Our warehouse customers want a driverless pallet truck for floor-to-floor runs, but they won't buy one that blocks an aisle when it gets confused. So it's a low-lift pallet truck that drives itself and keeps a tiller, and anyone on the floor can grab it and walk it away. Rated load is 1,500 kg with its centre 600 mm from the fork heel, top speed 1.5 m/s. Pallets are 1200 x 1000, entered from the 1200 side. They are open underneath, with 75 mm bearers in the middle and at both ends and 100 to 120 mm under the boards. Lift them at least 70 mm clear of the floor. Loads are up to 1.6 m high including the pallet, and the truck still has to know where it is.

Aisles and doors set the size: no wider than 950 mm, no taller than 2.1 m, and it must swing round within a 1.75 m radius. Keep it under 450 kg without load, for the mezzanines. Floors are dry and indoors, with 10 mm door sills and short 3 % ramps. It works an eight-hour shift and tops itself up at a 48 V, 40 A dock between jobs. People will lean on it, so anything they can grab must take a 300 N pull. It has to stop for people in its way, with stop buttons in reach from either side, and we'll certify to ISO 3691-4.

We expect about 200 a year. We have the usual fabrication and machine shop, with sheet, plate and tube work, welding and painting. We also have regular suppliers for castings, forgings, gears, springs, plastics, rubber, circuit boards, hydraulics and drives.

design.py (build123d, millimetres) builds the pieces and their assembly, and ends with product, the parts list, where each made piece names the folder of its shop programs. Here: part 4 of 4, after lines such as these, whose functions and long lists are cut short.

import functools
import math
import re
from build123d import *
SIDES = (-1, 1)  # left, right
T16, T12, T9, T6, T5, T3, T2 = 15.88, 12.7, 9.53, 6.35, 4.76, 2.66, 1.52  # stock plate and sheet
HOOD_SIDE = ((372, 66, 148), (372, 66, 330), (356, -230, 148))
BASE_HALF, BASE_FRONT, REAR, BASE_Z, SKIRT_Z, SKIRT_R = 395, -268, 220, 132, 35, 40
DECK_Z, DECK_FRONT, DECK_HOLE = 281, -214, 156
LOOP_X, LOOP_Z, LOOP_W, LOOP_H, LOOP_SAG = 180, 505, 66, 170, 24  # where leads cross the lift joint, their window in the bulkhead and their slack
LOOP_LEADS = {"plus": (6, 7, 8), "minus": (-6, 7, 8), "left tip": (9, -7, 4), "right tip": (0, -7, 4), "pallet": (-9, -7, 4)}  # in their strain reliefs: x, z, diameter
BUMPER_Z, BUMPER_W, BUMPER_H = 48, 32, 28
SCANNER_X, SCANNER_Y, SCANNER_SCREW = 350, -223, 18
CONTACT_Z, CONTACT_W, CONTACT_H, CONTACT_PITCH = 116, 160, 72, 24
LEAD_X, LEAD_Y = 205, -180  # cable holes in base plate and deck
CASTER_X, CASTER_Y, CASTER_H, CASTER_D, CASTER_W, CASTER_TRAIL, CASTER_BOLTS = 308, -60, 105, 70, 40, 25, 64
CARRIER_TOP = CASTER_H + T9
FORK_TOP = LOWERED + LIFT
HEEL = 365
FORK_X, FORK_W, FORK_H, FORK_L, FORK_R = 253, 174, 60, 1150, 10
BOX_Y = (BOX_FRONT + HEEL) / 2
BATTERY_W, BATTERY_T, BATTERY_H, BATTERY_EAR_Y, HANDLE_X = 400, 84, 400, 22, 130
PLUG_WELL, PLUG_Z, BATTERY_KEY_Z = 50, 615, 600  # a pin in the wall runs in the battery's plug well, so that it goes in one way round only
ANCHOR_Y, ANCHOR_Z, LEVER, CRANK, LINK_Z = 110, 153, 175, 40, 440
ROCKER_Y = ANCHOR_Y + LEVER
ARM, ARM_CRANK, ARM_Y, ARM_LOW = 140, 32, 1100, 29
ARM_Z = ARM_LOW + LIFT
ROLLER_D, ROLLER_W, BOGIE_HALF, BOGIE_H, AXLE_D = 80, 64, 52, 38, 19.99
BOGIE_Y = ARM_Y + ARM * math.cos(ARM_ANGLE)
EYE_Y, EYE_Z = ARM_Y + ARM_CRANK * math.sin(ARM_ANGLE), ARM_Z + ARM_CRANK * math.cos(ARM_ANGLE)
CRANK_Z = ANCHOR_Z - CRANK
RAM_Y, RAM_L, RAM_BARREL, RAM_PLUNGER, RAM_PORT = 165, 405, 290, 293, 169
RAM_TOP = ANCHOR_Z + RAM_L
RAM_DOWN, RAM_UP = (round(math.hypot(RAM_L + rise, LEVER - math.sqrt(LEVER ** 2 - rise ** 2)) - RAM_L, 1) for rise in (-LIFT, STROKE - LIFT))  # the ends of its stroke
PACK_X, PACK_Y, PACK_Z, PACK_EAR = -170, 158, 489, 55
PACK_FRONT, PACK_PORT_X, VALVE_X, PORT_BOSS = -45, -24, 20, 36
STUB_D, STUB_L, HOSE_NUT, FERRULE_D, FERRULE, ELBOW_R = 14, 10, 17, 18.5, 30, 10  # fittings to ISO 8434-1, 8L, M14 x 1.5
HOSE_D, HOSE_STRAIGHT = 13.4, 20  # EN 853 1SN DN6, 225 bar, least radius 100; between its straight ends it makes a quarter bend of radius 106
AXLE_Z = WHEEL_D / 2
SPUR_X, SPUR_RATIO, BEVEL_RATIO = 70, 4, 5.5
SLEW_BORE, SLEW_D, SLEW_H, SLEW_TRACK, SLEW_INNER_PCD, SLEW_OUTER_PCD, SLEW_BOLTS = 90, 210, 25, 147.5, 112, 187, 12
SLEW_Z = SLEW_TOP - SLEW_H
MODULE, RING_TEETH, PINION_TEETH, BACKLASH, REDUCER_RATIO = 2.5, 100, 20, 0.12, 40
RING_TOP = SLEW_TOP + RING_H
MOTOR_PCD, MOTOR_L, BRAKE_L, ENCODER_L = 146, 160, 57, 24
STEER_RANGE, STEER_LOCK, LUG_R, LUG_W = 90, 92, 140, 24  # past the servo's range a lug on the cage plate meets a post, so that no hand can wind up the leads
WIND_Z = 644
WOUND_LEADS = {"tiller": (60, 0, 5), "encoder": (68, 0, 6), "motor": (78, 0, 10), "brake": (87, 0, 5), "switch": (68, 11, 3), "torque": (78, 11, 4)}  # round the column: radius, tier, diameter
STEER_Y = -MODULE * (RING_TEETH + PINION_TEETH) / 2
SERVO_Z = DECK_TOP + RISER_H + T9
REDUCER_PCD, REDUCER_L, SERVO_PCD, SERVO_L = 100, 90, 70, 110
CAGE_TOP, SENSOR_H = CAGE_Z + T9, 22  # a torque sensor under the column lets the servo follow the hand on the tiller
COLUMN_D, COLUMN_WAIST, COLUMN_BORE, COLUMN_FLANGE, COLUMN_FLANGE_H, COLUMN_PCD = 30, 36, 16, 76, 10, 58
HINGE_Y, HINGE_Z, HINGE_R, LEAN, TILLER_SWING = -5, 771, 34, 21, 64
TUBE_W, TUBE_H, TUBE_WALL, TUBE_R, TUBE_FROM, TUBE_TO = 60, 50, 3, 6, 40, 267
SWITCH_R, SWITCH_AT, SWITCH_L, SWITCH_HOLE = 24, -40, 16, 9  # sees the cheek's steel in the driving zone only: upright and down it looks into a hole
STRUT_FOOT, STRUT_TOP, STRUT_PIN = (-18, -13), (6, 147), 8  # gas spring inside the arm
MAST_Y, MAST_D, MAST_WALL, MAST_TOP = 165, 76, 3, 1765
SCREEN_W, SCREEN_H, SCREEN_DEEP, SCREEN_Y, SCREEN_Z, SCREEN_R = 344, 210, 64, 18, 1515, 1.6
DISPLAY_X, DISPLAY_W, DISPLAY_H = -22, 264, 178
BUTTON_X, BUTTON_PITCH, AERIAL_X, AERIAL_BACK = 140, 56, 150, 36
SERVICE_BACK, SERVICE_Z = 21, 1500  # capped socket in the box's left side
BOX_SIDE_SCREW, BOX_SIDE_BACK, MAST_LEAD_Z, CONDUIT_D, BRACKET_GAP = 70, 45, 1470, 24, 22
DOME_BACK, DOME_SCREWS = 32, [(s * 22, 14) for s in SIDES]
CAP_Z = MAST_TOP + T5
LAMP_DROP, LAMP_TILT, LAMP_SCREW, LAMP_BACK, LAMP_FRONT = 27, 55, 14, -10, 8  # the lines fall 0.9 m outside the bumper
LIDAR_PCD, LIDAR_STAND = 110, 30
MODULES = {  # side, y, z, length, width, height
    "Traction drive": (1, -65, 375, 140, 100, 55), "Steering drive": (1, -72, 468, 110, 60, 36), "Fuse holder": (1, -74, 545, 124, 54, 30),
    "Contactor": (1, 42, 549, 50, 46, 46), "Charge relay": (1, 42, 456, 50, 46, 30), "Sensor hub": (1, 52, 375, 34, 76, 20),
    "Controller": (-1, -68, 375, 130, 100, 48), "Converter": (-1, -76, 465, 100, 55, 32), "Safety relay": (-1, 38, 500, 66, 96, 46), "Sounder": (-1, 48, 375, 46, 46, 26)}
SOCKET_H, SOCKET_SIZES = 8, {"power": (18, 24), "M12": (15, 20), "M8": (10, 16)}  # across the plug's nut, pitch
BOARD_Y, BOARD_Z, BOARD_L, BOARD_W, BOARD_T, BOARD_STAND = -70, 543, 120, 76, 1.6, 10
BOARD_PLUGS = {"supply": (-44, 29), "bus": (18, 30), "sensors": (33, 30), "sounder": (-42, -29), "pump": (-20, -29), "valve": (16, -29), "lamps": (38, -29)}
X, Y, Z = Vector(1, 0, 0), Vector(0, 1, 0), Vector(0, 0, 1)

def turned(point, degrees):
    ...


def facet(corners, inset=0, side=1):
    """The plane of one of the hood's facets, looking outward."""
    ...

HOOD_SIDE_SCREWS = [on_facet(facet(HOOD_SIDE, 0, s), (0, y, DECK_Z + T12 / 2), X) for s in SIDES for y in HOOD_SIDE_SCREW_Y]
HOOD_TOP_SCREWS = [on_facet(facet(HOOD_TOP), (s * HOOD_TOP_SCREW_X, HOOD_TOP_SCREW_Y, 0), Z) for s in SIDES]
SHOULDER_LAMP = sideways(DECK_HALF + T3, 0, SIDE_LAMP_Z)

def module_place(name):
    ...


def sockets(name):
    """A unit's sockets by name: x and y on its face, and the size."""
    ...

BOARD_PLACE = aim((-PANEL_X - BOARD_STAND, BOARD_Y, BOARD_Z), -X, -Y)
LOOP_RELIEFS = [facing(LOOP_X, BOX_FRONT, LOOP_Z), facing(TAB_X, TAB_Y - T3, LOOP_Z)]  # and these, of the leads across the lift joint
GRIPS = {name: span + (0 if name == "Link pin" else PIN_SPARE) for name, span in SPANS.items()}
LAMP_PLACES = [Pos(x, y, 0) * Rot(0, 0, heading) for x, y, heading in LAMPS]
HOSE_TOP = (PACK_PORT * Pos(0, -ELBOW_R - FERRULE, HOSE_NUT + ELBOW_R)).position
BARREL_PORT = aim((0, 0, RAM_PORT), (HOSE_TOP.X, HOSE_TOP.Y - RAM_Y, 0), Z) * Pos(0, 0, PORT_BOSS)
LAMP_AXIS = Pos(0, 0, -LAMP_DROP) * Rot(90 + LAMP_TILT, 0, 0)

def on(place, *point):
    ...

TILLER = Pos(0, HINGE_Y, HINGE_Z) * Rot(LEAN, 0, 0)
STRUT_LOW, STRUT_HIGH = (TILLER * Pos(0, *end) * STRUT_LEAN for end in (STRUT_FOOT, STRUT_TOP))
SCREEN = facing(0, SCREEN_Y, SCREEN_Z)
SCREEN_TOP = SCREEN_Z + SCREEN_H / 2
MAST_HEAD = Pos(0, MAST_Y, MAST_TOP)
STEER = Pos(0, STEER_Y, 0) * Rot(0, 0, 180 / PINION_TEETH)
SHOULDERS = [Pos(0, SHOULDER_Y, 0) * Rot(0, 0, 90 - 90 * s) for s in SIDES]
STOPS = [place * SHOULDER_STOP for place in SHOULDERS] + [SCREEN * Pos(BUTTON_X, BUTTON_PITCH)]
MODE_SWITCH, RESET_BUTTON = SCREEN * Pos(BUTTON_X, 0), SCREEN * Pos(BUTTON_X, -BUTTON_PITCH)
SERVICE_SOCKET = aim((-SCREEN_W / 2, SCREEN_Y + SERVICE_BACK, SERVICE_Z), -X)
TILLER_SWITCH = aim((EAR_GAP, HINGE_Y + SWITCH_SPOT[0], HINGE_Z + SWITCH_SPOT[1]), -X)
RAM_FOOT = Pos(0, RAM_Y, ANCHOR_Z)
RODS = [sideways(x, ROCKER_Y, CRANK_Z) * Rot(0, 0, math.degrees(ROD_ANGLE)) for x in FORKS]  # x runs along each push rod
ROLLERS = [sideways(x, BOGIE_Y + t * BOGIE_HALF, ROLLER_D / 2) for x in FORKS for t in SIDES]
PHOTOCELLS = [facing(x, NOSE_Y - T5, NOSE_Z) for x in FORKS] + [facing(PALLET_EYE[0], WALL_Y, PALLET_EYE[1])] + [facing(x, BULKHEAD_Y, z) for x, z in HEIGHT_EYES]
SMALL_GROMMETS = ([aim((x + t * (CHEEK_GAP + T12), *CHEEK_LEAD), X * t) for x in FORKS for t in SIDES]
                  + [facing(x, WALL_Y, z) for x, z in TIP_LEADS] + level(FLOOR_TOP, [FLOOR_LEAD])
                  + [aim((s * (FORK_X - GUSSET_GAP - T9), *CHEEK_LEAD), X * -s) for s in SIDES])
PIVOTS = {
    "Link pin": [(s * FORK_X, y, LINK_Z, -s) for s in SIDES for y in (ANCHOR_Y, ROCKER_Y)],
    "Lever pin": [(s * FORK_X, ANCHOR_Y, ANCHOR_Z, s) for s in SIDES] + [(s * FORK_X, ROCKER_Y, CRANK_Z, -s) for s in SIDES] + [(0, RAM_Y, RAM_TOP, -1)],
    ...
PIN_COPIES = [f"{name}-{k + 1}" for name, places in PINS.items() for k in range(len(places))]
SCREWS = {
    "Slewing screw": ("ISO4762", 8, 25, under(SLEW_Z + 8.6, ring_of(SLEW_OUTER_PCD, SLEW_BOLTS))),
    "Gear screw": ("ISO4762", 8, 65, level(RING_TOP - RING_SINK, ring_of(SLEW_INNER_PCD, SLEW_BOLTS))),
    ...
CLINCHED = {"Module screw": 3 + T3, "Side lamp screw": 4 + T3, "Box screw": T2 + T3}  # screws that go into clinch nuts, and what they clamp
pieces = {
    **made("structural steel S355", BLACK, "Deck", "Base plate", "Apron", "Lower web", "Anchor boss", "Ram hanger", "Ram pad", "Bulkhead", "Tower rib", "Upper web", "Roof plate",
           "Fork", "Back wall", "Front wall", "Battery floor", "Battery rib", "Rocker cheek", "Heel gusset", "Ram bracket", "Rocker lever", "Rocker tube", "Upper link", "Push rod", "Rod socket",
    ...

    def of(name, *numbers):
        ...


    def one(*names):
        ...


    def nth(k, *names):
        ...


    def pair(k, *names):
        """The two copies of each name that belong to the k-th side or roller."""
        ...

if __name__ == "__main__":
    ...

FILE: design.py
    def every(*names):
        return [f"{name}-{k + 1}" for name in names for k in range(len(SCREWS[name][3]))]

    def clinched(*fixings):
        """The clinch nuts of these screws."""
        return [f"Clinch nut-{every(*CLINCHED).index(screw) + 1}" for screw in fixings]

    def module_fixings(side):
        return [k for k, place in enumerate(SCREWS["Module screw"][3], 1) if place.position.X * side > 0]

    def clipped(*pins):
        return [copy for name in pins for copy in (name, f"Circlip-{PIN_COPIES.index(name) + 1}")]

    # ------------------------------------------------------------ bodies and joints

    def hinge(name, on, at, axis=X, **more):
        return {"name": name, "type": "hinge", "on": on, "moves": more.pop("moves", name), "at": list(at), "axis": list(axis), **more}

    def slide(name, on, at, axis, limits, **more):
        return {**hinge(name, on, at, axis, range=limits, **more), "type": "slide"}

    strut_travel = round(math.dist(STRUT_TOP, STRUT_FOOT) - math.dist(turned(STRUT_TOP, TILLER_SWING), STRUT_FOOT), 1)
    HANDS = ((1, "left", -1), (2, "right", 1))
    bodies = {
        "chassis": one("Deck"),
        "drive unit": one("Slewing inner ring", "Gearbox", "Shaft seal", "Ring gear", "Traction motor", "Traction stator", "Brake", "Encoder", "Cage plate", "Column", "Column key",
                          "Steady inner ring", "Yoke hub", "Collar", "Strut pin", "Strain relief", "Torque sensor", "Tiller switch")
        + pair(1, "Taper bearing", "Yoke ear", "Tiller bush", "Knuckle pad") + of("Cage post", 1, 2, 3, 4)
        + every("Gear screw", "Motor screw", "Post stud", "Cage screw", "Sensor screw", "Column screw", "Pinch screw", "Collar screw"),
        "drive wheel": one("Wheel shaft", "Drive rim", "Drive tyre") + every("Wheel screw"),
        "countershaft": one("Countershaft"),
        "traction rotor": one("Traction rotor", "Input pinion", "Brake disc"),
        "steering pinion": one("Steering shaft", "Pinion", "Pinion key", "Pinion set screw"),
        "steering rotor": one("Steering rotor", "Sun gear"),
        "tiller": one("Tiller arm", "Head pad", "Tiller head", "Belly button", "Tiller display", "Strut top pin", "Tiller stop pin") + pair(1, "Tiller cheek", "Strut top spacer", "Throttle", "Head screw") + clipped("Tiller pin-1"),
        "gas spring tube": one("Gas spring tube"),
        "gas spring rod": one("Gas spring rod"),
        "ram barrel": one("Ram barrel", "Hose end"),
        "ram plunger": one("Ram plunger"),
        "fork frame": one("Back wall", "Front wall", "Battery floor", "Battery", "Battery cover", "Battery key", "Loop relief") + pair(1, "Fork", "Fork nose", "Fork duct", "Battery rib", "Ram bracket") + of("Rocker cheek", 1, 2, 3, 4)
        + of("Heel gusset", 1, 2, 3, 4) + of("Link bush", 3, 4) + of("Photocell", 1, 2, 3) + of("Big grommet", 5) + of("Small grommet", *range(1, 10))
        + every("Battery screw", "Cover screw") + clipped("Lever pin-5", *pair(1, "Cheek pin", "Fork pin")),
        "rocker": one("Rocker tube") + of("Rocker lever", 1, 2, 3, 4) + of("Rocker bush", 1, 2, 3, 4) + pair(1, "Rod end ball", "Tube plug") + clipped(*of("Lever pin", 1, 2, 3, 4)),
        "pallet": one("Pallet")}
    joints = [
        hinge("steering", "chassis", (0, 0, SLEW_Z + SLEW_H / 2), Z, moves="drive unit", range=[-STEER_RANGE, STEER_RANGE]),
        hinge("traction", "drive unit", (0, 0, AXLE_Z), moves="drive wheel"),
        hinge("countershaft", "drive unit", (SPUR_X, 0, SLEW_Z - 50), Z),
        hinge("traction rotor", "drive unit", (0, 0, RING_TOP), Z),
        hinge("steering pinion", "chassis", (0, STEER_Y, SERVO_Z), Z),
        hinge("steering rotor", "chassis", (0, STEER_Y, SERVO_Z + REDUCER_L), Z),
        hinge("tiller", "drive unit", TILLER.position, range=[0, TILLER_SWING]),
        hinge("gas spring tube", "tiller", STRUT_HIGH.position),
        slide("gas spring rod", "gas spring tube", STRUT_LOW.position, (STRUT_HIGH.position - STRUT_LOW.position).normalized(), [0, strut_travel]),
        hinge("ram barrel", "chassis", (0, RAM_Y, ANCHOR_Z)),
        slide("lift", "ram barrel", (0, RAM_Y, ANCHOR_Z + RAM_BARREL), Z, [RAM_DOWN, RAM_UP], moves="ram plunger"),
        hinge("fork frame", "ram plunger", (0, RAM_Y, RAM_TOP)),
        hinge("rocker", "chassis", (FORK_X, ANCHOR_Y, ANCHOR_Z)),
        slide("pallet", "fork frame", (0, HEEL + 505, FORK_TOP), Z, [0, 200], loose=True)]
    loops = [
        {"between": ["gas spring rod", "drive unit"], "at": list(STRUT_LOW.position), "axis": list(X)},
        {"between": ["rocker", "fork frame"], "at": [FORK_X, ROCKER_Y, ANCHOR_Z], "axis": list(X)}]
    stops = [{"joint": "tiller", "at": at, "between": one("Tiller stop pin", "Yoke ear")} for at in (0, TILLER_SWING)]
    stops.append({"joint": "lift", "at": RAM_DOWN, "between": one("Ram plunger", "Ram barrel")})
    springs = [{"copy": "Gas spring rod-1", "from": ["drive unit", list(STRUT_LOW.position)], "to": ["tiller", list(STRUT_HIGH.position)]}]
    wheels = [["traction", "Drive tyre-1"]]
    for k, hand, s in HANDS:
        x, caster = s * FORK_X, (s * CASTER_X, CASTER_Y)
        bodies |= {
            f"{hand} link": pair(k, "Upper link") + clipped(*pair(k, "Link pin")),
            f"{hand} arm": pair(k, "Arm plate", "Arm bush") + nth(k, "Arm tube") + clipped(*pair(k, "Arm pin")),
            f"{hand} rod": nth(k, "Push rod", "Rod socket", "Rod eye", "Rod end", "Rod nut") + pair(k, "Eye bush"),
            f"{hand} bogie": pair(k, "Bogie plate", "Bogie bush", "Roller axle") + [c for n in (2 * k - 1, 2 * k) for c in pair(n, "Spring pin", "Roller inner ring", "Roller shim")],
            f"{hand} suspension": nth(k, "Caster carrier", "Caster plate") + pair(k, "Caster guide", "Guide washer", "Guide screw") + pair(k + 2, "Guide screw") + of("Caster screw", *range(4 * k - 3, 4 * k + 1)),
            f"{hand} caster": nth(k, "Caster fork"),
            f"{hand} caster wheel": nth(k, "Caster wheel")}
        joints += [
            hinge(f"{hand} link", "chassis", (x, ANCHOR_Y, LINK_Z)),
            hinge(f"{hand} arm", "fork frame", (x, ARM_Y, ARM_Z)),
            hinge(f"{hand} rod", f"{hand} arm", (x, EYE_Y, EYE_Z)),
            hinge(f"{hand} bogie", f"{hand} arm", (x, BOGIE_Y, ROLLER_D / 2)),
            slide(f"{hand} suspension", "chassis", (*caster, CASTER_H), Z, [0, BASE_Z - CARRIER_TOP]),
            hinge(f"{hand} caster", f"{hand} suspension", (*caster, CASTER_H - 15), Z),
            hinge(f"{hand} caster wheel", f"{hand} caster", (caster[0], CASTER_Y + CASTER_TRAIL, CASTER_D / 2))]
        loops += [
            {"between": [f"{hand} link", "fork frame"], "at": [x, ROCKER_Y, LINK_Z], "axis": list(X)},
            {"between": [f"{hand} rod", "rocker"], "at": [x, ROCKER_Y, CRANK_Z], "axis": list(X)},
            {"between": ["chassis", f"{hand} bogie"], "type": "slot", "at": [x, BOGIE_Y + BOGIE_HALF, ROLLER_D / 2], "axis": list(X), "along": list(Y)}]
        stops += [
            {"joint": "steering", "at": s * STEER_LOCK, "between": ["Cage plate-1", f"Lock post-{k}"]},
            {"joint": f"{hand} suspension", "at": 0, "between": [f"Guide washer-{2 * k}", "Deck-1"]},
            {"joint": f"{hand} suspension", "at": BASE_Z - CARRIER_TOP, "between": [f"Caster carrier-{k}", "Base plate-1"]}]
        springs.append({"copy": f"Caster spring-{k}", "from": [f"{hand} suspension", [*caster, CARRIER_TOP]], "to": ["chassis", [*caster, DECK_Z]]})
        wheels.append([f"{hand} caster wheel", f"Caster wheel-{k}"])
        for n in (2 * k - 1, 2 * k):
            bodies[f"roller {n}"] = nth(n, "Load roller", "Roller core") + pair(n, "Roller outer ring")
            joints.append(hinge(f"roller {n}", f"{hand} bogie", ROLLERS[n - 1].position))
            wheels.append([f"roller {n}", f"Load roller-{n}"])

    # ------------------------------------------------------------ joins: all welds are MAG

    def join(kind, first, *others):
        return [[first, other, kind] for other in others]

    joins = [
        *join("weld", "Deck-1", "Apron-1", *pair(1, "Lower web", "Ram hanger", "Bulkhead", "Tower rib", "Upper web")),
        *join("weld", "Base plate-1", "Skirt-1", "Apron-1", *pair(1, "Lower web", "Shelf stay")),
        *join("weld", "Skirt shelf-1", "Skirt-1", *pair(1, "Shelf stay")),
        *join("weld", "Roof plate-1", *pair(1, "Bulkhead", "Tower rib")),
        *join("weld", "Back wall-1", "Battery floor-1", *pair(1, "Fork", "Battery rib"), *of("Rocker cheek", 1, 2, 3, 4), *of("Heel gusset", 1, 2, 3, 4)),
        *join("weld", "Battery floor-1", "Front wall-1", *pair(1, "Battery rib"), *of("Rocker cheek", 1, 2, 3, 4), *of("Heel gusset", 1, 2, 3, 4)),
        *join("weld", "Front wall-1", *pair(1, "Battery rib", "Ram bracket")),
        *join("weld", "Rocker tube-1", *of("Rocker lever", 1, 2, 3, 4)),
        *join("weld", "Yoke hub-1", *pair(1, "Yoke ear")),
        *join("weld", "Tiller arm-1", "Head pad-1", *pair(1, "Tiller cheek")),
        *join("weld", "Mast post-1", "Mast flange-1", "Head plate-1", *pair(1, "Mast gusset", "Screen bracket")),
        *join("weld", "Mast flange-1", *pair(1, "Mast gusset")),
        *join("weld", "Screen back-1", *pair(1, "Screen bracket")),
        *join("press", "Base plate-1", *of("Guide bush", 1, 2, 3, 4), *pair(1, "Big grommet")),
        *join("press", "Deck-1", *of("Guide bush", 5, 6, 7, 8), *pair(2, "Big grommet")),
        *join("press", "Control panel-1", *of("Board standoff", 1, 2, 3, 4), *clinched(*of("Module screw", *module_fixings(-1)))),
        *join("press", "Power panel-1", "Strain relief-2", "Loop relief-2", *clinched(*of("Module screw", *module_fixings(1)))),
        *join("press", "Cage plate-1", "Strain relief-1"),
        *join("press", "Front wall-1", "Loop relief-1", "Battery key-1"),
        *join("press", "Bulkhead-2", "Edge guard-1"),
        *join("press", "Roof plate-1", *of("Roof plug", 1, 2, 3, 4)),
        *join("press", "Back wall-1", *of("Small grommet", 5, 6)),
        *join("press", "Battery floor-1", "Small grommet-7"),
        *join("press", "Battery rib-2", "Big grommet-5"),
        *join("press", "Mast cap-1", *of("Cap insert", 1, 2, 3, 4)),  # knurled, and melted in with a hot tip
        *join("press", "Steady housing-1", "Steady outer ring-1"),
        *join("press", "Column-1", "Steady inner ring-1"),
        *join("press", "Strut pin-1", *pair(1, "Yoke ear")),
        *join("press", "Tiller stop pin-1", *pair(1, "Tiller cheek")),
        *join("press", "Strut top pin-1", "Tiller arm-1"),
        *join("press", "Rocker tube-1", *pair(1, "Tube plug")),
        *join("press", "Screen back-1", "Lead grommet-1", *clinched(*every("Box screw"))),
        *join("glue", "Hood-1", *pair(1, "Hood buffer")),
        *join("glue", "Touchscreen-1", "Screen glass-1")]
    pin_seats = (of("Upper link", 1, 1, 4, 4) + of("Rocker lever", 2, 3, 1, 4) + of("Ram bracket", 2) + of("Rocker cheek", 1, 4) + of("Ram hanger", 2)
                 + of("Arm plate", 1, 1, 4, 4) + of("Fork", 1, 2) + one("Tiller cheek"))
    for name, seat in zip(PIN_COPIES, pin_seats):
        joins += [[name, seat, "press"], [*clipped(name)[::-1], "snap"]]
    for k in (1, 2):
        joins += [
            *join("weld", f"Lower web-{k}", f"Anchor boss-{k}"), *join("weld", f"Ram hanger-{k}", f"Ram pad-{k}"), *join("weld", f"Bulkhead-{k}", *nth(k, "Tower rib", "Upper web")),
            *join("weld", f"Fork-{k}", *nth(k, "Fork nose", "Fork duct")), *join("weld", f"Push rod-{k}", *nth(k, "Rod eye", "Rod socket")), *join("weld", f"Arm tube-{k}", *pair(k, "Arm plate")),
            *join("press", f"Anchor boss-{k}", f"Anchor bush-{k}"), *join("press", f"Upper web-{k}", f"Link bush-{k}"), *join("press", f"Battery rib-{k}", f"Link bush-{k + 2}"),
            *join("press", f"Yoke ear-{k}", f"Tiller bush-{k}"), *join("press", f"Rod eye-{k}", *pair(k, "Eye bush")), *join("press", f"Arm tube-{k}", *pair(k, "Arm bush")),
            *join("press", f"Heel gusset-{k + 1}", f"Small grommet-{k + 7}"), *join("glue", f"Yoke ear-{k}", f"Knuckle pad-{k}"),
            *join("press", f"Shoulder cover-{k}", *clinched(*pair(k, "Side lamp screw")))]
    for n in (1, 2, 3, 4):
        joins += [
            *join("press", f"Rocker lever-{n}", f"Rocker bush-{n}"), *join("press", f"Bogie plate-{n}", f"Bogie bush-{n}"), *join("press", f"Rocker cheek-{n}", f"Small grommet-{n}"),
            *join("press", f"Roller core-{n}", *pair(n, "Roller outer ring")), *join("press", f"Roller axle-{n}", *pair(n, "Spring pin"))]

    # ------------------------------------------------------------ order of assembly

    def put(copies, *moves):
        """One step: the copies, and their way from their place outward."""
        step = {"put": [copies] if isinstance(copies, str) else copies}
        if len(moves) == 1:
            step |= {"from": list(moves[0].normalized()), "travel": moves[0].length}
        elif moves:
            step["path"] = [list(move) for move in moves]
        return step

    def group(name, *steps):
        return {"group": name, "steps": list(steps)}

    def drive_in(name, *numbers, reach=()):
        """The steps that drive these screws (all, if none is named), each along its own axis; reach is the way on from there to the open."""
        _, _, length, places = SCREWS[name]
        ways = {}
        for k in numbers or range(1, len(places) + 1):
            ways.setdefault(tuple(round(c, 6) for c in Plane(places[k - 1]).z_dir), []).append(f"{name}-{k}")
        return [put(copies, Vector(way) * (length + 4), *reach) for way, copies in ways.items()]

    def pin_in(name, *numbers):
        steps = []
        for k in numbers:
            way, (headed, clip) = X * PIVOTS[name][k - 1][3], clipped(f"{name}-{k}")
            steps += [put(headed, -way * (GRIPS[name] + 8)), put(clip, way * 10)]
        return steps

    def from_sides(copies, travel):
        return [put(copy, X * s * travel) for copy, s in zip(copies, SIDES)]

    def roller_steps(n):
        return group(f"roller {n}", put(nth(n, "Load roller", "Roller core")),
                     *from_sides([nth(m, "Roller outer ring", "Roller inner ring") for m in (2 * n - 1, 2 * n)], 30),
                     put(f"Roller axle-{n}", X * 100), *from_sides(pair(n, "Roller shim"), 20))

    def leg_steps(k, hand):
        """Bogie, push rod and roller arm of one fork."""
        return [
            roller_steps(2 * k - 1), roller_steps(2 * k),
            *(group(f"bogie side {n}", put(f"Bogie plate-{n}"), put(f"Bogie bush-{n}", X * 20)) for n in (2 * k - 1, 2 * k)),
            group(f"{hand} bogie", put(f"@bogie side {2 * k - 1}"), put(f"@roller {2 * k - 1}", X * 40), put(f"@roller {2 * k}", X * 40), put(f"@bogie side {2 * k}", X * 40),
                  put(of("Spring pin", *range(4 * k - 3, 4 * k + 1)), Z * 60)),
            group(f"{hand} rod", put(f"Push rod-{k}"), put(f"Rod eye-{k}", Y * 40), put(f"Rod socket-{k}", Y * -40), *from_sides(pair(k, "Eye bush"), 40),
                  put(f"Rod nut-{k}", Plane(RODS[0]).x_dir * -30), put(nth(k, "Rod end", "Rod end ball"), Plane(RODS[0]).x_dir * -60)),
            group(f"{hand} leg", put(f"Arm tube-{k}"), *from_sides(pair(k, "Arm plate"), 60), *from_sides(pair(k, "Arm bush"), 40),
                  put(f"@{hand} bogie", Z * -100), put(f"@{hand} rod", Z * 80), *pin_in("Arm pin", 2 * k - 1, 2 * k))]

    def panel_steps(side):
        return [put(clinched(*of("Module screw", *module_fixings(side))), X * side * -40),
                *(put(f"{name}-1", X * side * 80) for name, size in MODULES.items() if size[0] == side), *drive_in("Module screw", *module_fixings(side))]

    order = [
        # the welded chassis
        put("Deck-1"),
        *(group(f"hanger {k}", put(f"Ram hanger-{k}"), put(f"Ram pad-{k}", X * -s * 20)) for k, _, s in HANDS), put("@hanger 1", Z * -60), put("@hanger 2", Z * -60),
        put(pair(1, "Lower web"), Z * -60), *from_sides(pair(1, "Anchor boss"), 40), put("Apron-1", Y * -60), put("Base plate-1", Z * -80), put("Skirt-1", Z * -60),
        put(pair(1, "Shelf stay"), Z * -120), put("Skirt shelf-1", Z * -60),
        put(pair(1, "Bulkhead"), Z * 60), put(pair(1, "Tower rib", "Upper web"), Y * -60), put("Roof plate-1", Z * 60),
        *from_sides(pair(1, "Anchor bush"), -40), *from_sides(pair(1, "Link bush"), 30), put(of("Guide bush", 1, 2, 3, 4), Z * -30), put(of("Guide bush", 5, 6, 7, 8), Z * 30),
        put(pair(1, "Big grommet"), Z * 30, Y * 450), put(pair(2, "Big grommet"), Z * 30), put("Edge guard-1", Y * -450),
        # the welded fork frame with its rollers
        *leg_steps(1, "left"), *leg_steps(2, "right"),
        group("fork frame", put("Back wall-1"), put(pair(1, "Fork"), Y * 60), put(pair(1, "Fork nose"), Z * -60), put(pair(1, "Fork duct"), Z * -80), put("Battery floor-1", Y * -60), put(of("Rocker cheek", 1, 2, 3, 4), Y * -120),
              put(of("Heel gusset", 1, 2, 3, 4), Y * -120), put(pair(1, "Battery rib"), Y * -120), put("Front wall-1", Y * -60), put(pair(1, "Ram bracket"), Y * -60),
              put(one("Battery key", "Loop relief"), Y * -40), *from_sides(pair(2, "Link bush"), 120),
              *(put(f"Small grommet-{k}", Plane(place).z_dir * 16, X * 100 if k == 7 else Z * -150) for k, place in enumerate(SMALL_GROMMETS, 1)), put("Big grommet-5", X * 150),
              put(of("Photocell", 1, 2, 3), Y * -20, Z * -80), put("@left leg", Z * -150), put("@right leg", Z * -150), *pin_in("Fork pin", 1, 2)),
        group("rocker", put("Rocker tube-1"), *from_sides(of("Rocker lever", 2, 3), 80), *from_sides(of("Rocker lever", 1, 4), 40), *from_sides(of("Rocker bush", 2, 3), -30), *from_sides(of("Rocker bush", 1, 4), 30),
              *from_sides(pair(1, "Tube plug"), 30)),
        # the two frames are pinned together
        put(one("Ram barrel", "Ram plunger"), Y * 50, X * 8, Y * 100), *pin_in("Cheek pin", 3), put("@rocker", Y * 200), *pin_in("Lever pin", 1, 2),
        put("@fork frame", Y * 250), *pin_in("Cheek pin", 1, 2), *pin_in("Lever pin", 3, 4, 5), put(of("Upper link", 1, 2, 3, 4), Y * -300), *pin_in("Link pin", 1, 2, 3, 4),
        put(of("Photocell", 4, 5), Y * -150), put(one("Power pack", "Pump motor", "Oil tank"), Y * -450), *drive_in("Pack screw"),
        put("Hose end-1", Plane(BARREL_PORT).z_dir * 12, Y * -400), put("Hose elbow-1", Y * -350),
        # drive and steering
        put(one("Slewing outer ring", "Slewing inner ring"), Z * -260), *drive_in("Slewing screw"),
        group("wheel unit", put(one("Gearbox", "Input pinion", "Countershaft", "Wheel shaft", "Shaft seal") + pair(1, "Taper bearing")), put(one("Drive rim", "Drive tyre"), X * -120), *drive_in("Wheel screw")),
        put("@wheel unit", Z * -300), put("Ring gear-1", Z * 28, Y * -400), *drive_in("Gear screw", reach=[Z * 10, Y * -400]),
        put(one("Traction motor", "Traction stator", "Traction rotor", "Brake", "Brake disc", "Encoder"), Z * 60, Y * -400), *drive_in("Motor screw", 1, 4, reach=[X * 60, Y * -400]), *drive_in("Motor screw", 2, 3, reach=[X * -60, Y * -400]),
        *drive_in("Post stud", 1, 4, reach=[X * 60, Y * -400]), *drive_in("Post stud", 2, 3, reach=[X * -60, Y * -400]),
        put(of("Cage post", 1, 4), Z * 30, X * 60, Y * -400), put(of("Cage post", 2, 3), Z * 30, X * -60, Y * -400),
        group("cage top", put("Cage plate-1"), put(one("Strain relief", "Torque sensor"), Z * 30), *drive_in("Sensor screw")),
        put("@cage top", Z * 15, Y * -300), *drive_in("Cage screw", reach=[Y * -300]), put(of("Roof plug", 1, 2, 3, 4), Z * 30), put("Column-1", Z * 150), *drive_in("Column screw"),
        put("Steady housing-1", Z * 80), put(one("Steady outer ring", "Steady inner ring"), Z * 80), put(of("Steady washer", 1, 2, 3, 4), Z * 30), *drive_in("Steady screw"), put("Column key-1", X * 30),
        *from_sides(pair(1, "Lock post"), 300), *drive_in("Lock screw"),
        group("steering motor", put(one("Steering reducer", "Sun gear", "Steering shaft")), put("Pinion key-1", Plane(STEER).x_dir * 60), put("Pinion-1", Z * -60), put("Pinion set screw-1", Plane(STEER).x_dir * -60),
              put("Servo plate-1", Z * -80), put(every("Reducer screw"), Z * 110), put(one("Steering servo", "Steering rotor"), Z * 60), put(every("Servo screw"), Z * 130)),
        put(pair(1, "Servo riser"), Z * 60), put("@steering motor", Z * 40, Y * -150), put(of("Riser washer", 1, 2, 3, 4), Z * 30), *drive_in("Riser screw"),
        # sprung casters
        put(pair(1, "Spring stem"), Z * -260), *drive_in("Stem screw"), put(pair(1, "Caster spring"), Z * -260),
        *(group(f"{hand} caster", put(f"Caster carrier-{k}"), put(pair(k, "Caster guide"), Z * 30), *drive_in("Guide screw", 2 * k - 1, 2 * k),
                put(nth(k, "Caster plate", "Caster fork", "Caster wheel"), Z * -40),
                *drive_in("Caster screw", 4 * k - 3, 4 * k - 2, reach=[X * -80]), *drive_in("Caster screw", 4 * k - 1, 4 * k, reach=[X * 80])) for k, hand, _ in HANDS),
        put("@left caster", Z * -280), put("@right caster", Z * -280), put(of("Guide washer", 1, 2, 3, 4), Z * 30), *drive_in("Guide screw", 5, 6, 7, 8),
        # electrics
        group("control panel", put("Control panel-1"), put(of("Board standoff", 1, 2, 3, 4), X * 20), *panel_steps(-1), put("IO board-1", X * -80), *drive_in("Board screw")),
        group("power panel", put("Power panel-1"), put("Strain relief-2", X * 30), put("Loop relief-2", Y * -30), *panel_steps(1)),
        put("@power panel", Y * -320), put("@control panel", Y * -320), *drive_in("Panel screw"), *drive_in("Brace screw"), put("Battery-1", Z * 480), *drive_in("Battery screw"),
        *(put(f"Scanner-{k}", Z * -2, X * -s * 130, Y * 90, Z * -120) for k, _, s in HANDS), *drive_in("Scanner screw"),
        put(one("Contact block") + of("Contact strip", 1, 2, 3), Y * -40), *drive_in("Contact screw"),
        put("Bumper-1", Z * -60), *drive_in("Bumper screw"),
        # covers
        put("Battery cover-1", Z * 620), *drive_in("Cover screw"),
        *(group(f"{hand} shoulder", put(f"Shoulder cover-{k}"), put(clinched(*pair(k, "Side lamp screw")), X * s * -30), put(nth(k, "Stop button", "Stop head"), Plane(STOPS[k - 1]).z_dir * 60),
                *(put(copy, Plane(STOPS[k - 1]).z_dir * -45) for copy in nth(k, "Ring nut", "Stop contacts")),
                put(f"Side lamp-{k}", X * s * 30), *drive_in("Side lamp screw", 2 * k - 1, 2 * k)) for k, hand, s in HANDS),
        *from_sides(["@left shoulder", "@right shoulder"], 250), *drive_in("Shoulder screw"),
        group("hood", put("Hood-1"), put(pair(1, "Hood buffer"), Z * -30, Y * 100)), put("@hood", Y * -350), put(pair(1, "Hood top sleeve"), Plane(HOOD_TOP_SCREWS[0]).z_dir * 30),
        *(put(pair(k, "Hood side sleeve"), facet(HOOD_SIDE, 0, s).z_dir * 20) for k, _, s in HANDS),
        *(put(pair(k, "Hood washer"), Plane(place).z_dir * 20) for k, place in enumerate((HOOD_SIDE_SCREWS + HOOD_TOP_SCREWS)[::2], 1)), *drive_in("Hood side screw"), *drive_in("Hood top screw"),
        # tiller
        group("tiller arm", put("Tiller arm-1"), put("Head pad-1", Plane(TILLER).z_dir * 60), *from_sides(pair(1, "Tiller cheek"), 30)),
        group("yoke", put("Yoke hub-1"), put(pair(1, "Yoke ear"), Z * 30), *from_sides(pair(1, "Tiller bush"), 30), put("Tiller switch-1", X * -15, Y * 60),
              put("Knuckle pad-2", X * -10, Z * 90), put("Knuckle pad-1", Z * 90), put(one("Gas spring tube", "Gas spring rod"), Z * 80), put("Strut pin-1", X * 70)),
        put("Collar-1", Z * 60), put("@yoke", Z * 60), *drive_in("Pinch screw", reach=[X * 40]), *drive_in("Collar screw"),
        put("@tiller arm", Plane(TILLER).z_dir * 220), *pin_in("Tiller pin", 1), put("Tiller stop pin-1", X * 80),
        put(pair(1, "Strut top spacer"), Plane(TILLER).z_dir * 160), put("Strut top pin-1", X * 70),
        put(one("Tiller head", "Belly button", "Tiller display") + pair(1, "Throttle"), Plane(TILLER).z_dir * 80), *drive_in("Head screw"),
        # mast
        group("screen", put("Screen box-1"), put(one("Obstacle lidar", "Lidar dome"), Z * 30), *drive_in("Dome screw"), put(pair(1, "Aerial"), Z * 30), put(pair(1, "Aerial nut"), Z * -15),
              put(one("Touchscreen", "Screen glass"), Y * -50), *drive_in("Display screw"), put(nth(3, "Stop button", "Stop head"), Y * -60), put(one("Mode switch", "Mode key"), Y * -60),
              put(one("Reset button", "Reset lens"), Y * -60), put(of("Ring nut", 3, 4, 5), Y * 80), put(["Stop contacts-3", *one("Mode contacts", "Reset contacts")], Y * 80),
              put("Service socket-1", X * -40), put("Ring nut-6", X * 18, Y * 80)),
        group("cap", put("Mast cap-1"), put(of("Cap insert", 1, 2, 3, 4), Z * -60), put(of("Cap pillar", 1, 2, 3, 4), Z * -60)),
        group("mast", put("Mast flange-1"), put("Mast post-1", Z * 30), *from_sides(of("Mast gusset", 2, 1), 60), put(pair(1, "Screen bracket"), Y * -60), put("Screen back-1", Z * 150), put("Head plate-1", Z * 30),
              *(put(clinched(*pair(k, "Box screw")), X * s * -20, Y * -60) for k, _, s in HANDS), put("Lead grommet-1", Y * -120), put("@screen", Y * -300), *drive_in("Box screw"),
              *(put(nth(k, "Projector bracket", "Line projector", "Projector lens"), Y * -250) for k in (1, 2, 3)), *drive_in("Projector screw"), put(of("Lidar standoff", 1, 2, 3), Z * 30), *drive_in("Lidar screw", 1, 2, reach=[Y * 120]), *drive_in("Lidar screw", 3, reach=[X * 200]),
              put("Navigation lidar-1", Z * 30), *drive_in("Lidar screw", 4, 5, 6), put("@cap", Z * 150), *drive_in("Cap screw")),
        put("@mast", Z * 100), *drive_in("Mast screw", 1, 2, reach=[X * -400]), *drive_in("Mast screw", 3, 4, reach=[X * 400]),
        put("Pallet-1", Z * 200)]

    # ------------------------------------------------------------ wiring

    def socket(name, port):
        return on(module_place(name), *sockets(name)[port][:2], MODULES[name][5] + SOCKET_H)

    def header(name, along=2):
        x, y = BOARD_PLUGS[name]
        return (BOARD_PLACE * Pos(x + along, y, BOARD_T)).position

    def run(start, way, end, body="chassis"):
        """The corners of a run on one body. Each word of way goes to a coordinate; a bare letter goes to that of the end."""
        corners = [tuple(start)]
        for word in way.split():
            goal = {axis: float(value or tuple(end)["xyz".index(axis)]) for axis, value in re.findall(r"([xyz])([-\d.]*)", word)}
            corners.append(tuple(goal.get(axis, now) for axis, now in zip("xyz", corners[-1])))
        return [(body, Vector(*corner)) for corner in (*corners, end)]

    def cable(d, colour, *runs):
        """Runs joined end to end, each corner bent to 3.6 diameters. From one run to the next the cable hangs free across a joint."""
        through = []
        for corners in runs:
            ways = [(b - a).normalized() for (_, a), (_, b) in zip(corners, corners[1:])]
            for (body, corner), u, v in zip(corners, ways[:1] + ways, ways + ways[-1:]):
                reach = 3.6 * d * (v - u).length / (v + u).length
                for point, way in ((corner - u * reach, u), (corner + v * reach, v)):
                    if not through or (point - Vector(through[-1][1])).length > 0.5:
                        through.append([body, [round(c, 2) for c in point], [round(c, 4) for c in way]])
        return {"d": d, "finish": f"{colour} rubber", "through": through}

    def lead(d, colour, start, way, end):
        return cable(d, colour, run(start, way, end))

    def steered(name, colour, start, inner, outer, end, *before):
        """A lead that rises through the cage plate and winds half a turn round the column, and so follows the steering both ways."""
        radius, tier, d = WOUND_LEADS[name]
        return cable(d, colour, *before, run(start, inner, (-38, radius, WIND_Z + tier), UNIT), run((0, -radius, WIND_Z + tier), outer, end))

    def lifted(name, colour, start, inner, outer, end):
        """A lead that sags between the strain reliefs of fork frame and chassis; its middle rises half as far as the forks, as the link's does."""
        x, z, d = LOOP_LEADS[name]
        first, last = on(LOOP_RELIEFS[0], x, z, 2), on(LOOP_RELIEFS[1], x, z, -T12)
        sag = (first + last) / 2 - Z * LOOP_SAG
        return cable(d, colour, run(start, inner, first, FORK), run(sag + Y, "", sag - Y, "right link"), run(last, outer, end))

    def lamp_tail(k, side):
        """From the back of a projector through the head plate."""
        return [("chassis", on(MAST_HEAD * LAMP_PLACES[k] * LAMP_AXIS, 2.5 * side, 0, LAMP_BACK - back)) for back in (0, 50)]

    FORK, UNIT = "fork frame", "drive unit"
    MOTOR_TOP, PLUG_Y = RING_TOP + MOTOR_L, BOX_Y - BATTERY_T / 2 + PLUG_WELL - 19
    EYES = [on(place, 0, 0, 42) for place in PHOTOCELLS]
    PACK, HOSE_FOOT = Pos(PACK_X, PACK_Y, PACK_Z), RAM_FOOT * BARREL_PORT * Pos(0, 0, HOSE_NUT + FERRULE)

    # Rails
    #   48 V battery, 51.2 V 40 Ah, 200 A peak: cells > the battery's own 150 A fuse and main switch > fuse block and its return bar, 2 x 16 mm2. Neither pole is tied to the frame.
    #   48 V charging, 40 A: contacts > charge relay > fuse block (50 A), 2 x 6 mm2. The contacts are dead until the controller closes the relay at the charger.
    #     A flat battery is charged by hand at the socket on its top.
    #   48 V power: fuse block (125 A) > contactor > traction drive (40 A, 120 A peak), 16 mm2.
    #   48 V branches: contactor > fuse block > steering drive (20 A; draws 12 A, 36 A peak), 2 x 2.5 mm2, and pump solenoid (40 A; draws 25 A), 2 x 4 mm2.
    #   24 V control, 10 A: fuse block (10 A) > converter > controller, safety relay, IO board (5 A fuse) and line projectors. With the key at off the converter is off.
    #   5 V logic, 50 mA: the regulator on the IO board.
    # Buses
    #   CAN: controller > traction drive > steering drive, for set points and readings; the tiller head joins it at the traction drive.
    #   RS-485: controller > IO board. Safety network: safety relay > controller, for mode, stops, tiller zone and warning fields.
    # Motors, brake, valves and lamps
    #   traction motor: traction drive, 3 x 6 mm2. Its brake: the drive's 24 V brake output. Its encoder: the drive's feedback input.
    #   steering servo and its encoder: steering drive, one hybrid cable. Torque sensor: steering drive, which in hand mode turns the unit the way the tiller is pushed.
    #   pump solenoid, lowering valve, sounder, side lamps: the IO board's four switches; the valve's lead runs through two contacts of the safety relay.
    #   contactor coil: safety relay. Charge relay coil: controller.
    # Sensors and buttons
    #   three stop buttons, key, reset, bumper and two scanners: safety relay, which drops the contactor, both drives' torque and the lowering valve, so that the brake falls in.
    #   speed and steering angle: each drive's encoder output > safety relay, which picks the scanners' fields over their leads: 1.2 m at 1.5 m/s, none ahead
    #     under 0.1 m/s at the charger. The warning field slows the truck first. In automatic mode it stops the truck above 0.3 m/s forks first.
    #   tiller switch: safety relay. In hand mode it brakes with the tiller upright or down; in automatic mode it stops the truck when the tiller is pulled.
    #   fork tips, pallet, fork down and fork up: sensor hub > IO board. The truck travels with its forks lifted 25 at least, and takes open-bottom pallets only.
    #   both lidars and the touch panel: controller, Ethernet with 24 V. Aerials: controller, coaxial. Service socket: touch panel, USB.
    cables = [
        # across the steering joint
        steered("motor", "orange", (0, 78, MOTOR_TOP - 8), "z", "x224 y8 z x296 y", socket("Traction drive", "motor")),
        steered("encoder", "green", (-38, 0, MOTOR_TOP + BRAKE_L + 12), "x-60 y40 x0y68z568 z", "x202 yz554 x255 z", socket("Traction drive", "encoder")),
        steered("brake", "black", (11, 63, MOTOR_TOP + 40), "y87 z541 x0z570 z", "x200 x251y-105z611 z y", socket("Traction drive", "brake")),
        steered("tiller", "violet", (-2.5, 12, HINGE_Z - 4), "y0z738 z567 x0y z", "x215 y11 z x251 y", socket("Traction drive", "tiller"),
                run(on(TILLER, 0, 4, TUBE_TO + 12), "", on(TILLER, -18, 17, 170), "tiller"), run(on(TILLER, -18, 17, 120), "", on(TILLER, -2.5, 16, 50), "tiller")),
        steered("switch", "yellow", on(TILLER_SWITCH, 0, 0, SWITCH_L - T12), "x2.3 y0z738 z561 x11y z", "x223 z565 y-156 x-192 y x-236 z", socket("Safety relay", "tiller")),
        steered("torque", "green", (COLUMN_FLANGE / 2 + SOCKET_H, 0, CAGE_TOP + SENSOR_H / 2), "x74 z568 x11y z", "x229 z529 yz", socket("Steering drive", "torque")),
        # across the lift joint: battery, fork tips, pallet sensor, hydraulic hose
        lifted("plus", "red", (LOOP_X + 6, PLUG_Y, PLUG_Z - 20), "z", "y32 x258z y", socket("Fuse holder", "plus")),
        lifted("minus", "black", (LOOP_X - 6, PLUG_Y, PLUG_Z - 20), "z", "y28 x251 yz", socket("Fuse holder", "minus")),
        lifted("left tip", "yellow", EYES[0], "y1445 x-323y1365z133 y420 x-313y380z128 y337.5 z195 x314 y301 z293 x z", "y68 x253 yz", socket("Sensor hub", "left_tip")),
        lifted("right tip", "yellow", EYES[1], "y1445 x323y1365z133 y420 x313y380z128 y340 x315y320 y295 z293 x z", "y x249 z", socket("Sensor hub", "right_tip")),
        lifted("pallet", "yellow", EYES[2], "y298 z195 x60 x120y332.5 x309 y298 z287 x z", "y x226 z", socket("Sensor hub", "pallet")),
        cable(HOSE_D, "black", run(HOSE_FOOT.position, "", on(HOSE_FOOT, 0, 0, HOSE_STRAIGHT), "ram barrel"), run(HOSE_TOP - Z * HOSE_STRAIGHT, "", HOSE_TOP)),
        # 48 V
        lead(10, "orange", (0, BASE_FRONT, CONTACT_Z - 14), "y-180 x205 z363 x273y-117 z y", socket("Charge relay", "contacts")),
        lead(10, "orange", socket("Charge relay", "fuse"), "x246 yz", socket("Fuse holder", "charge")),
        lead(8, "red", socket("Fuse holder", "main"), "x254 yz", socket("Contactor", "in")),
        lead(8, "red", socket("Contactor", "out"), "x263 yz", socket("Traction drive", "plus")),
        lead(8, "black", socket("Fuse holder", "return"), "x263 yz", socket("Traction drive", "minus")),
        lead(8, "red", socket("Contactor", "branches"), "x257 yz", socket("Fuse holder", "switched")),
        lead(9, "orange", socket("Fuse holder", "pump"), "x242 y-159 x-218 y-33 xz", on(PACK, 0, -28, 158)),
        lead(7, "orange", socket("Fuse holder", "steering"), "x242 yz", socket("Steering drive", "supply")),
        lead(8, "orange", socket("Steering drive", "servo"), "x244 y-155 x162 x84yz", (42, STEER_Y, SERVO_Z + REDUCER_L + 82)),
        lead(6, "red", socket("Fuse holder", "converter"), "x230 y-161z579 x-184 x-232y z", socket("Converter", "in")),

        # 24 V and buses
        lead(5, "blue", socket("Converter", "controller"), "x-244 yz", socket("Controller", "supply")),
        lead(5, "blue", socket("Converter", "safety"), "x-242 yz", socket("Safety relay", "supply")),
        lead(5, "blue", socket("Converter", "board"), "x-229 yz", header("supply")),
        lead(4, "blue", socket("Controller", "charge"), "x-240 y-207z345 x223 y30 yz", socket("Charge relay", "coil")),
        lead(4, "violet", socket("Controller", "board"), "x-240 yz", header("bus")),
        lead(5, "violet", socket("Controller", "drives"), "x-244 y-199z340 x268 yz", socket("Traction drive", "bus")),
        lead(5, "violet", socket("Traction drive", "next"), "x252 yz", socket("Steering drive", "bus")),
        lead(4, "violet", socket("Controller", "safety"), "x-240 yz", socket("Safety relay", "network")),
        # the safety relay's outputs, speed and angle
        lead(4, "blue", socket("Safety relay", "contactor"), "x-239 y63 x-226z675 y138 x238 yz", socket("Contactor", "coil")),
        lead(4, "blue", socket("Safety relay", "traction_off"), "x-265 z300 y-197 x247 y z", socket("Traction drive", "torque_off")),
        lead(4, "blue", socket("Safety relay", "steering_off"), "x-252 z y-200 x228 y", socket("Steering drive", "torque_off")),
        lead(4, "grey", socket("Safety relay", "valve_out"), "x-238 yz523 x", on(PACK, VALVE_X, PACK_FRONT - 11, 15)),
        lead(4, "green", socket("Safety relay", "speed"), "x-246 z398 y-193 x250 z y", socket("Traction drive", "speed")),
        lead(4, "green", socket("Safety relay", "angle"), "x-243 y x-206 y-196 x228 yz", socket("Steering drive", "angle")),
        # outputs of the IO board
        lead(4, "grey", header("pump"), "x-212 z558 y z", on(PACK, -20, -10, 158)),
        lead(4, "grey", header("valve"), "x-238 yz", socket("Safety relay", "valve_in")),
        lead(4, "grey", header("sounder"), "x-218 yz", socket("Sounder", "in")),
        lead(4, "grey", header("lamps", -1), "x-212 y-174 z205 y-22 x-345 y137z200", on(SHOULDERS[0] * SHOULDER_LAMP, 0, 0, 0)),
        lead(4, "grey", header("lamps", 5), "x-205 y-129 x-200y-174 z200 x205 y-22 x345 y", on(SHOULDERS[1] * SHOULDER_LAMP, 0, 0, 0)),
        # sensors and stop buttons
        lead(4, "yellow", EYES[3], "y111 x231 y z", socket("Sensor hub", "down")),
        lead(4, "yellow", EYES[4], "y z", socket("Sensor hub", "up")),
        lead(5, "yellow", socket("Sensor hub", "trunk"), "x216 y11 x168z510 y-187 x-209 yz", header("sensors", 6)),
        lead(4, "yellow", socket("Safety relay", "left_stop"), "x z", on(STOPS[0], 5, -19, -39)),
        lead(4, "yellow", socket("Safety relay", "right_stop"), "x-238 z x-174y92 x-66 y122 x66 y92 x", on(STOPS[1], 5, 19, -39)),
        lead(4, "yellow", socket("Safety relay", "left_scanner"), "x-238 z388 x-267 y-188 x-210 z112 y", (28 - SCANNER_X, SCANNER_Y, BASE_Z - 20)),
        lead(4, "yellow", socket("Safety relay", "right_scanner"), "x-247 y-188 x-200 z122 x170 y x260 x290z", (SCANNER_X - 28, SCANNER_Y, BASE_Z - 20)),
        lead(4, "yellow", socket("Safety relay", "bumper"), "x-238 z429 x-205 y-181 z", (-LEAD_X, BASE_FRONT, BUMPER_Z)),
        # up the mast
        lead(5, "yellow", socket("Safety relay", "mast"), "x-266 y148 x-230 z673 x-6 z1465 y52 x108 z", on(STOPS[2], -9.85, 0, -34)),
        lead(4, "yellow", on(STOPS[2], -7.5, -19, -39), "", on(MODE_SWITCH, -7.5, 20, -39)),
        lead(4, "yellow", on(MODE_SWITCH, -10, -20, -39), "", on(RESET_BUTTON, -10, 19, -39)),
        lead(4, "red", socket("Converter", "enable"), "x-225 y145 z664 x0 z1462.5 y60 x100 z", on(MODE_SWITCH, -14.85, 0, -42)),
        lead(5, "green", socket("Controller", "screen"), "x-244 z357 y54 z672 y167 x-6 z", on(SCREEN, -6, MAST_LEAD_Z - SCREEN_Z + 5, -24)),
        lead(4, "green", on(SERVICE_SOCKET, 0, 0, -16), "", (DISPLAY_X + 16 - DISPLAY_W / 2, SCREEN_Y + SERVICE_BACK, SERVICE_Z)),
        lead(5, "green", socket("Controller", "obstacle"), "x-256 y53 z659 y174 x-225 x-185z666 x0 z1470 y", (0, SCREEN_Y + DOME_BACK + 12, SCREEN_TOP)),
        lead(5, "green", socket("Controller", "navigation"), "x-250 z357 y54 z672 y181 x-6 z1660 yz1720", (-6, MAST_Y + 8, CAP_Z + LIDAR_STAND)),
        lead(3, "black", socket("Controller", "right_aerial"), "x-239 z501 y155 x-214 z676 x6 z1465 y70 x112 z1598 xy", (AERIAL_X, SCREEN_Y + AERIAL_BACK, SCREEN_TOP - 10)),
        lead(3, "black", socket("Controller", "left_aerial"), "x-239 y-46 x-217 y161 z673 x6 z1475 y70 z1560 x", (-AERIAL_X, SCREEN_Y + AERIAL_BACK, SCREEN_TOP - 10)),
        cable(4, "blue", run(socket("Converter", "lamps"), "x-232 y57 z670 y139 x12 y186 z1600 x0y165z1700", (0, MAST_Y, MAST_TOP + 22)) + lamp_tail(0, -1)[::-1]),
        cable(4, "blue", lamp_tail(0, 1) + lamp_tail(2, -1)[::-1]),
        cable(4, "blue", lamp_tail(2, 1) + lamp_tail(1, -1)[::-1])]

    product = {
        "name": "Driverless low-lift pallet truck, 1500 kg",
        "yearly": 200,
        "pieces": pieces, "bodies": bodies, "joins": joins, "joints": joints, "loops": loops, "stops": stops, "springs": springs, "cables": cables, "order": order,
        "couples": [
            {"follows": "steering pinion", "drive": "steering", "ratio": -RING_TEETH / PINION_TEETH, "between": one("Pinion", "Ring gear")},
            {"follows": "steering rotor", "drive": "steering pinion", "ratio": REDUCER_RATIO, "between": one("Sun gear", "Steering shaft"), "unit": True},
            {"follows": "countershaft", "drive": "traction", "ratio": -BEVEL_RATIO, "between": one("Countershaft", "Wheel shaft"), "unit": True},
            {"follows": "traction rotor", "drive": "countershaft", "ratio": -SPUR_RATIO, "between": one("Input pinion", "Countershaft"), "unit": True}],
        "drives": [
            {"joint": "traction", "by": one("Traction stator", "Traction rotor"), "rated": 96, "peak": 280, "speed": 818, "brake": True},  # 4.8 N m x 22 x 0.92; 1.5 m/s
            {"joint": "steering", "by": one("Steering servo", "Steering rotor"), "rated": 200, "peak": 400, "speed": 90},  # 1.27 N m x 40 x 5 x 0.8
            {"joint": "lift", "by": one("Ram barrel", "Ram plunger"), "rated": 20000, "peak": 20000, "speed": 35, "brake": True}],
        "tools": [{"on": "Fork-1", "at": [0, HEEL + 600, FORK_TOP], "payload_kg": 1500}],
        "carries": [{"on": pair(1, "Fork"), "newtons": 14700}],
        "rolls": {"along": [0, -1, 0], "wheels": wheels, "driven_by": "traction"},
        "show": [
            {"move": {"lift": -30}, "seconds": 1},
            {"move": {"lift": 55}, "seconds": 2.4},
            {"move": {"traction": 360}, "seconds": 1.5},
            {"move": {"steering": 60, "tiller": 45}, "seconds": 1},
            {"move": {"steering": -60}, "seconds": 1.4},
            {"move": {"steering": 0, "tiller": 0, "lift": 0}, "seconds": 1.6}],
        "spec": {"grams": 400000, "volts": 48, "run_hours": 8}}
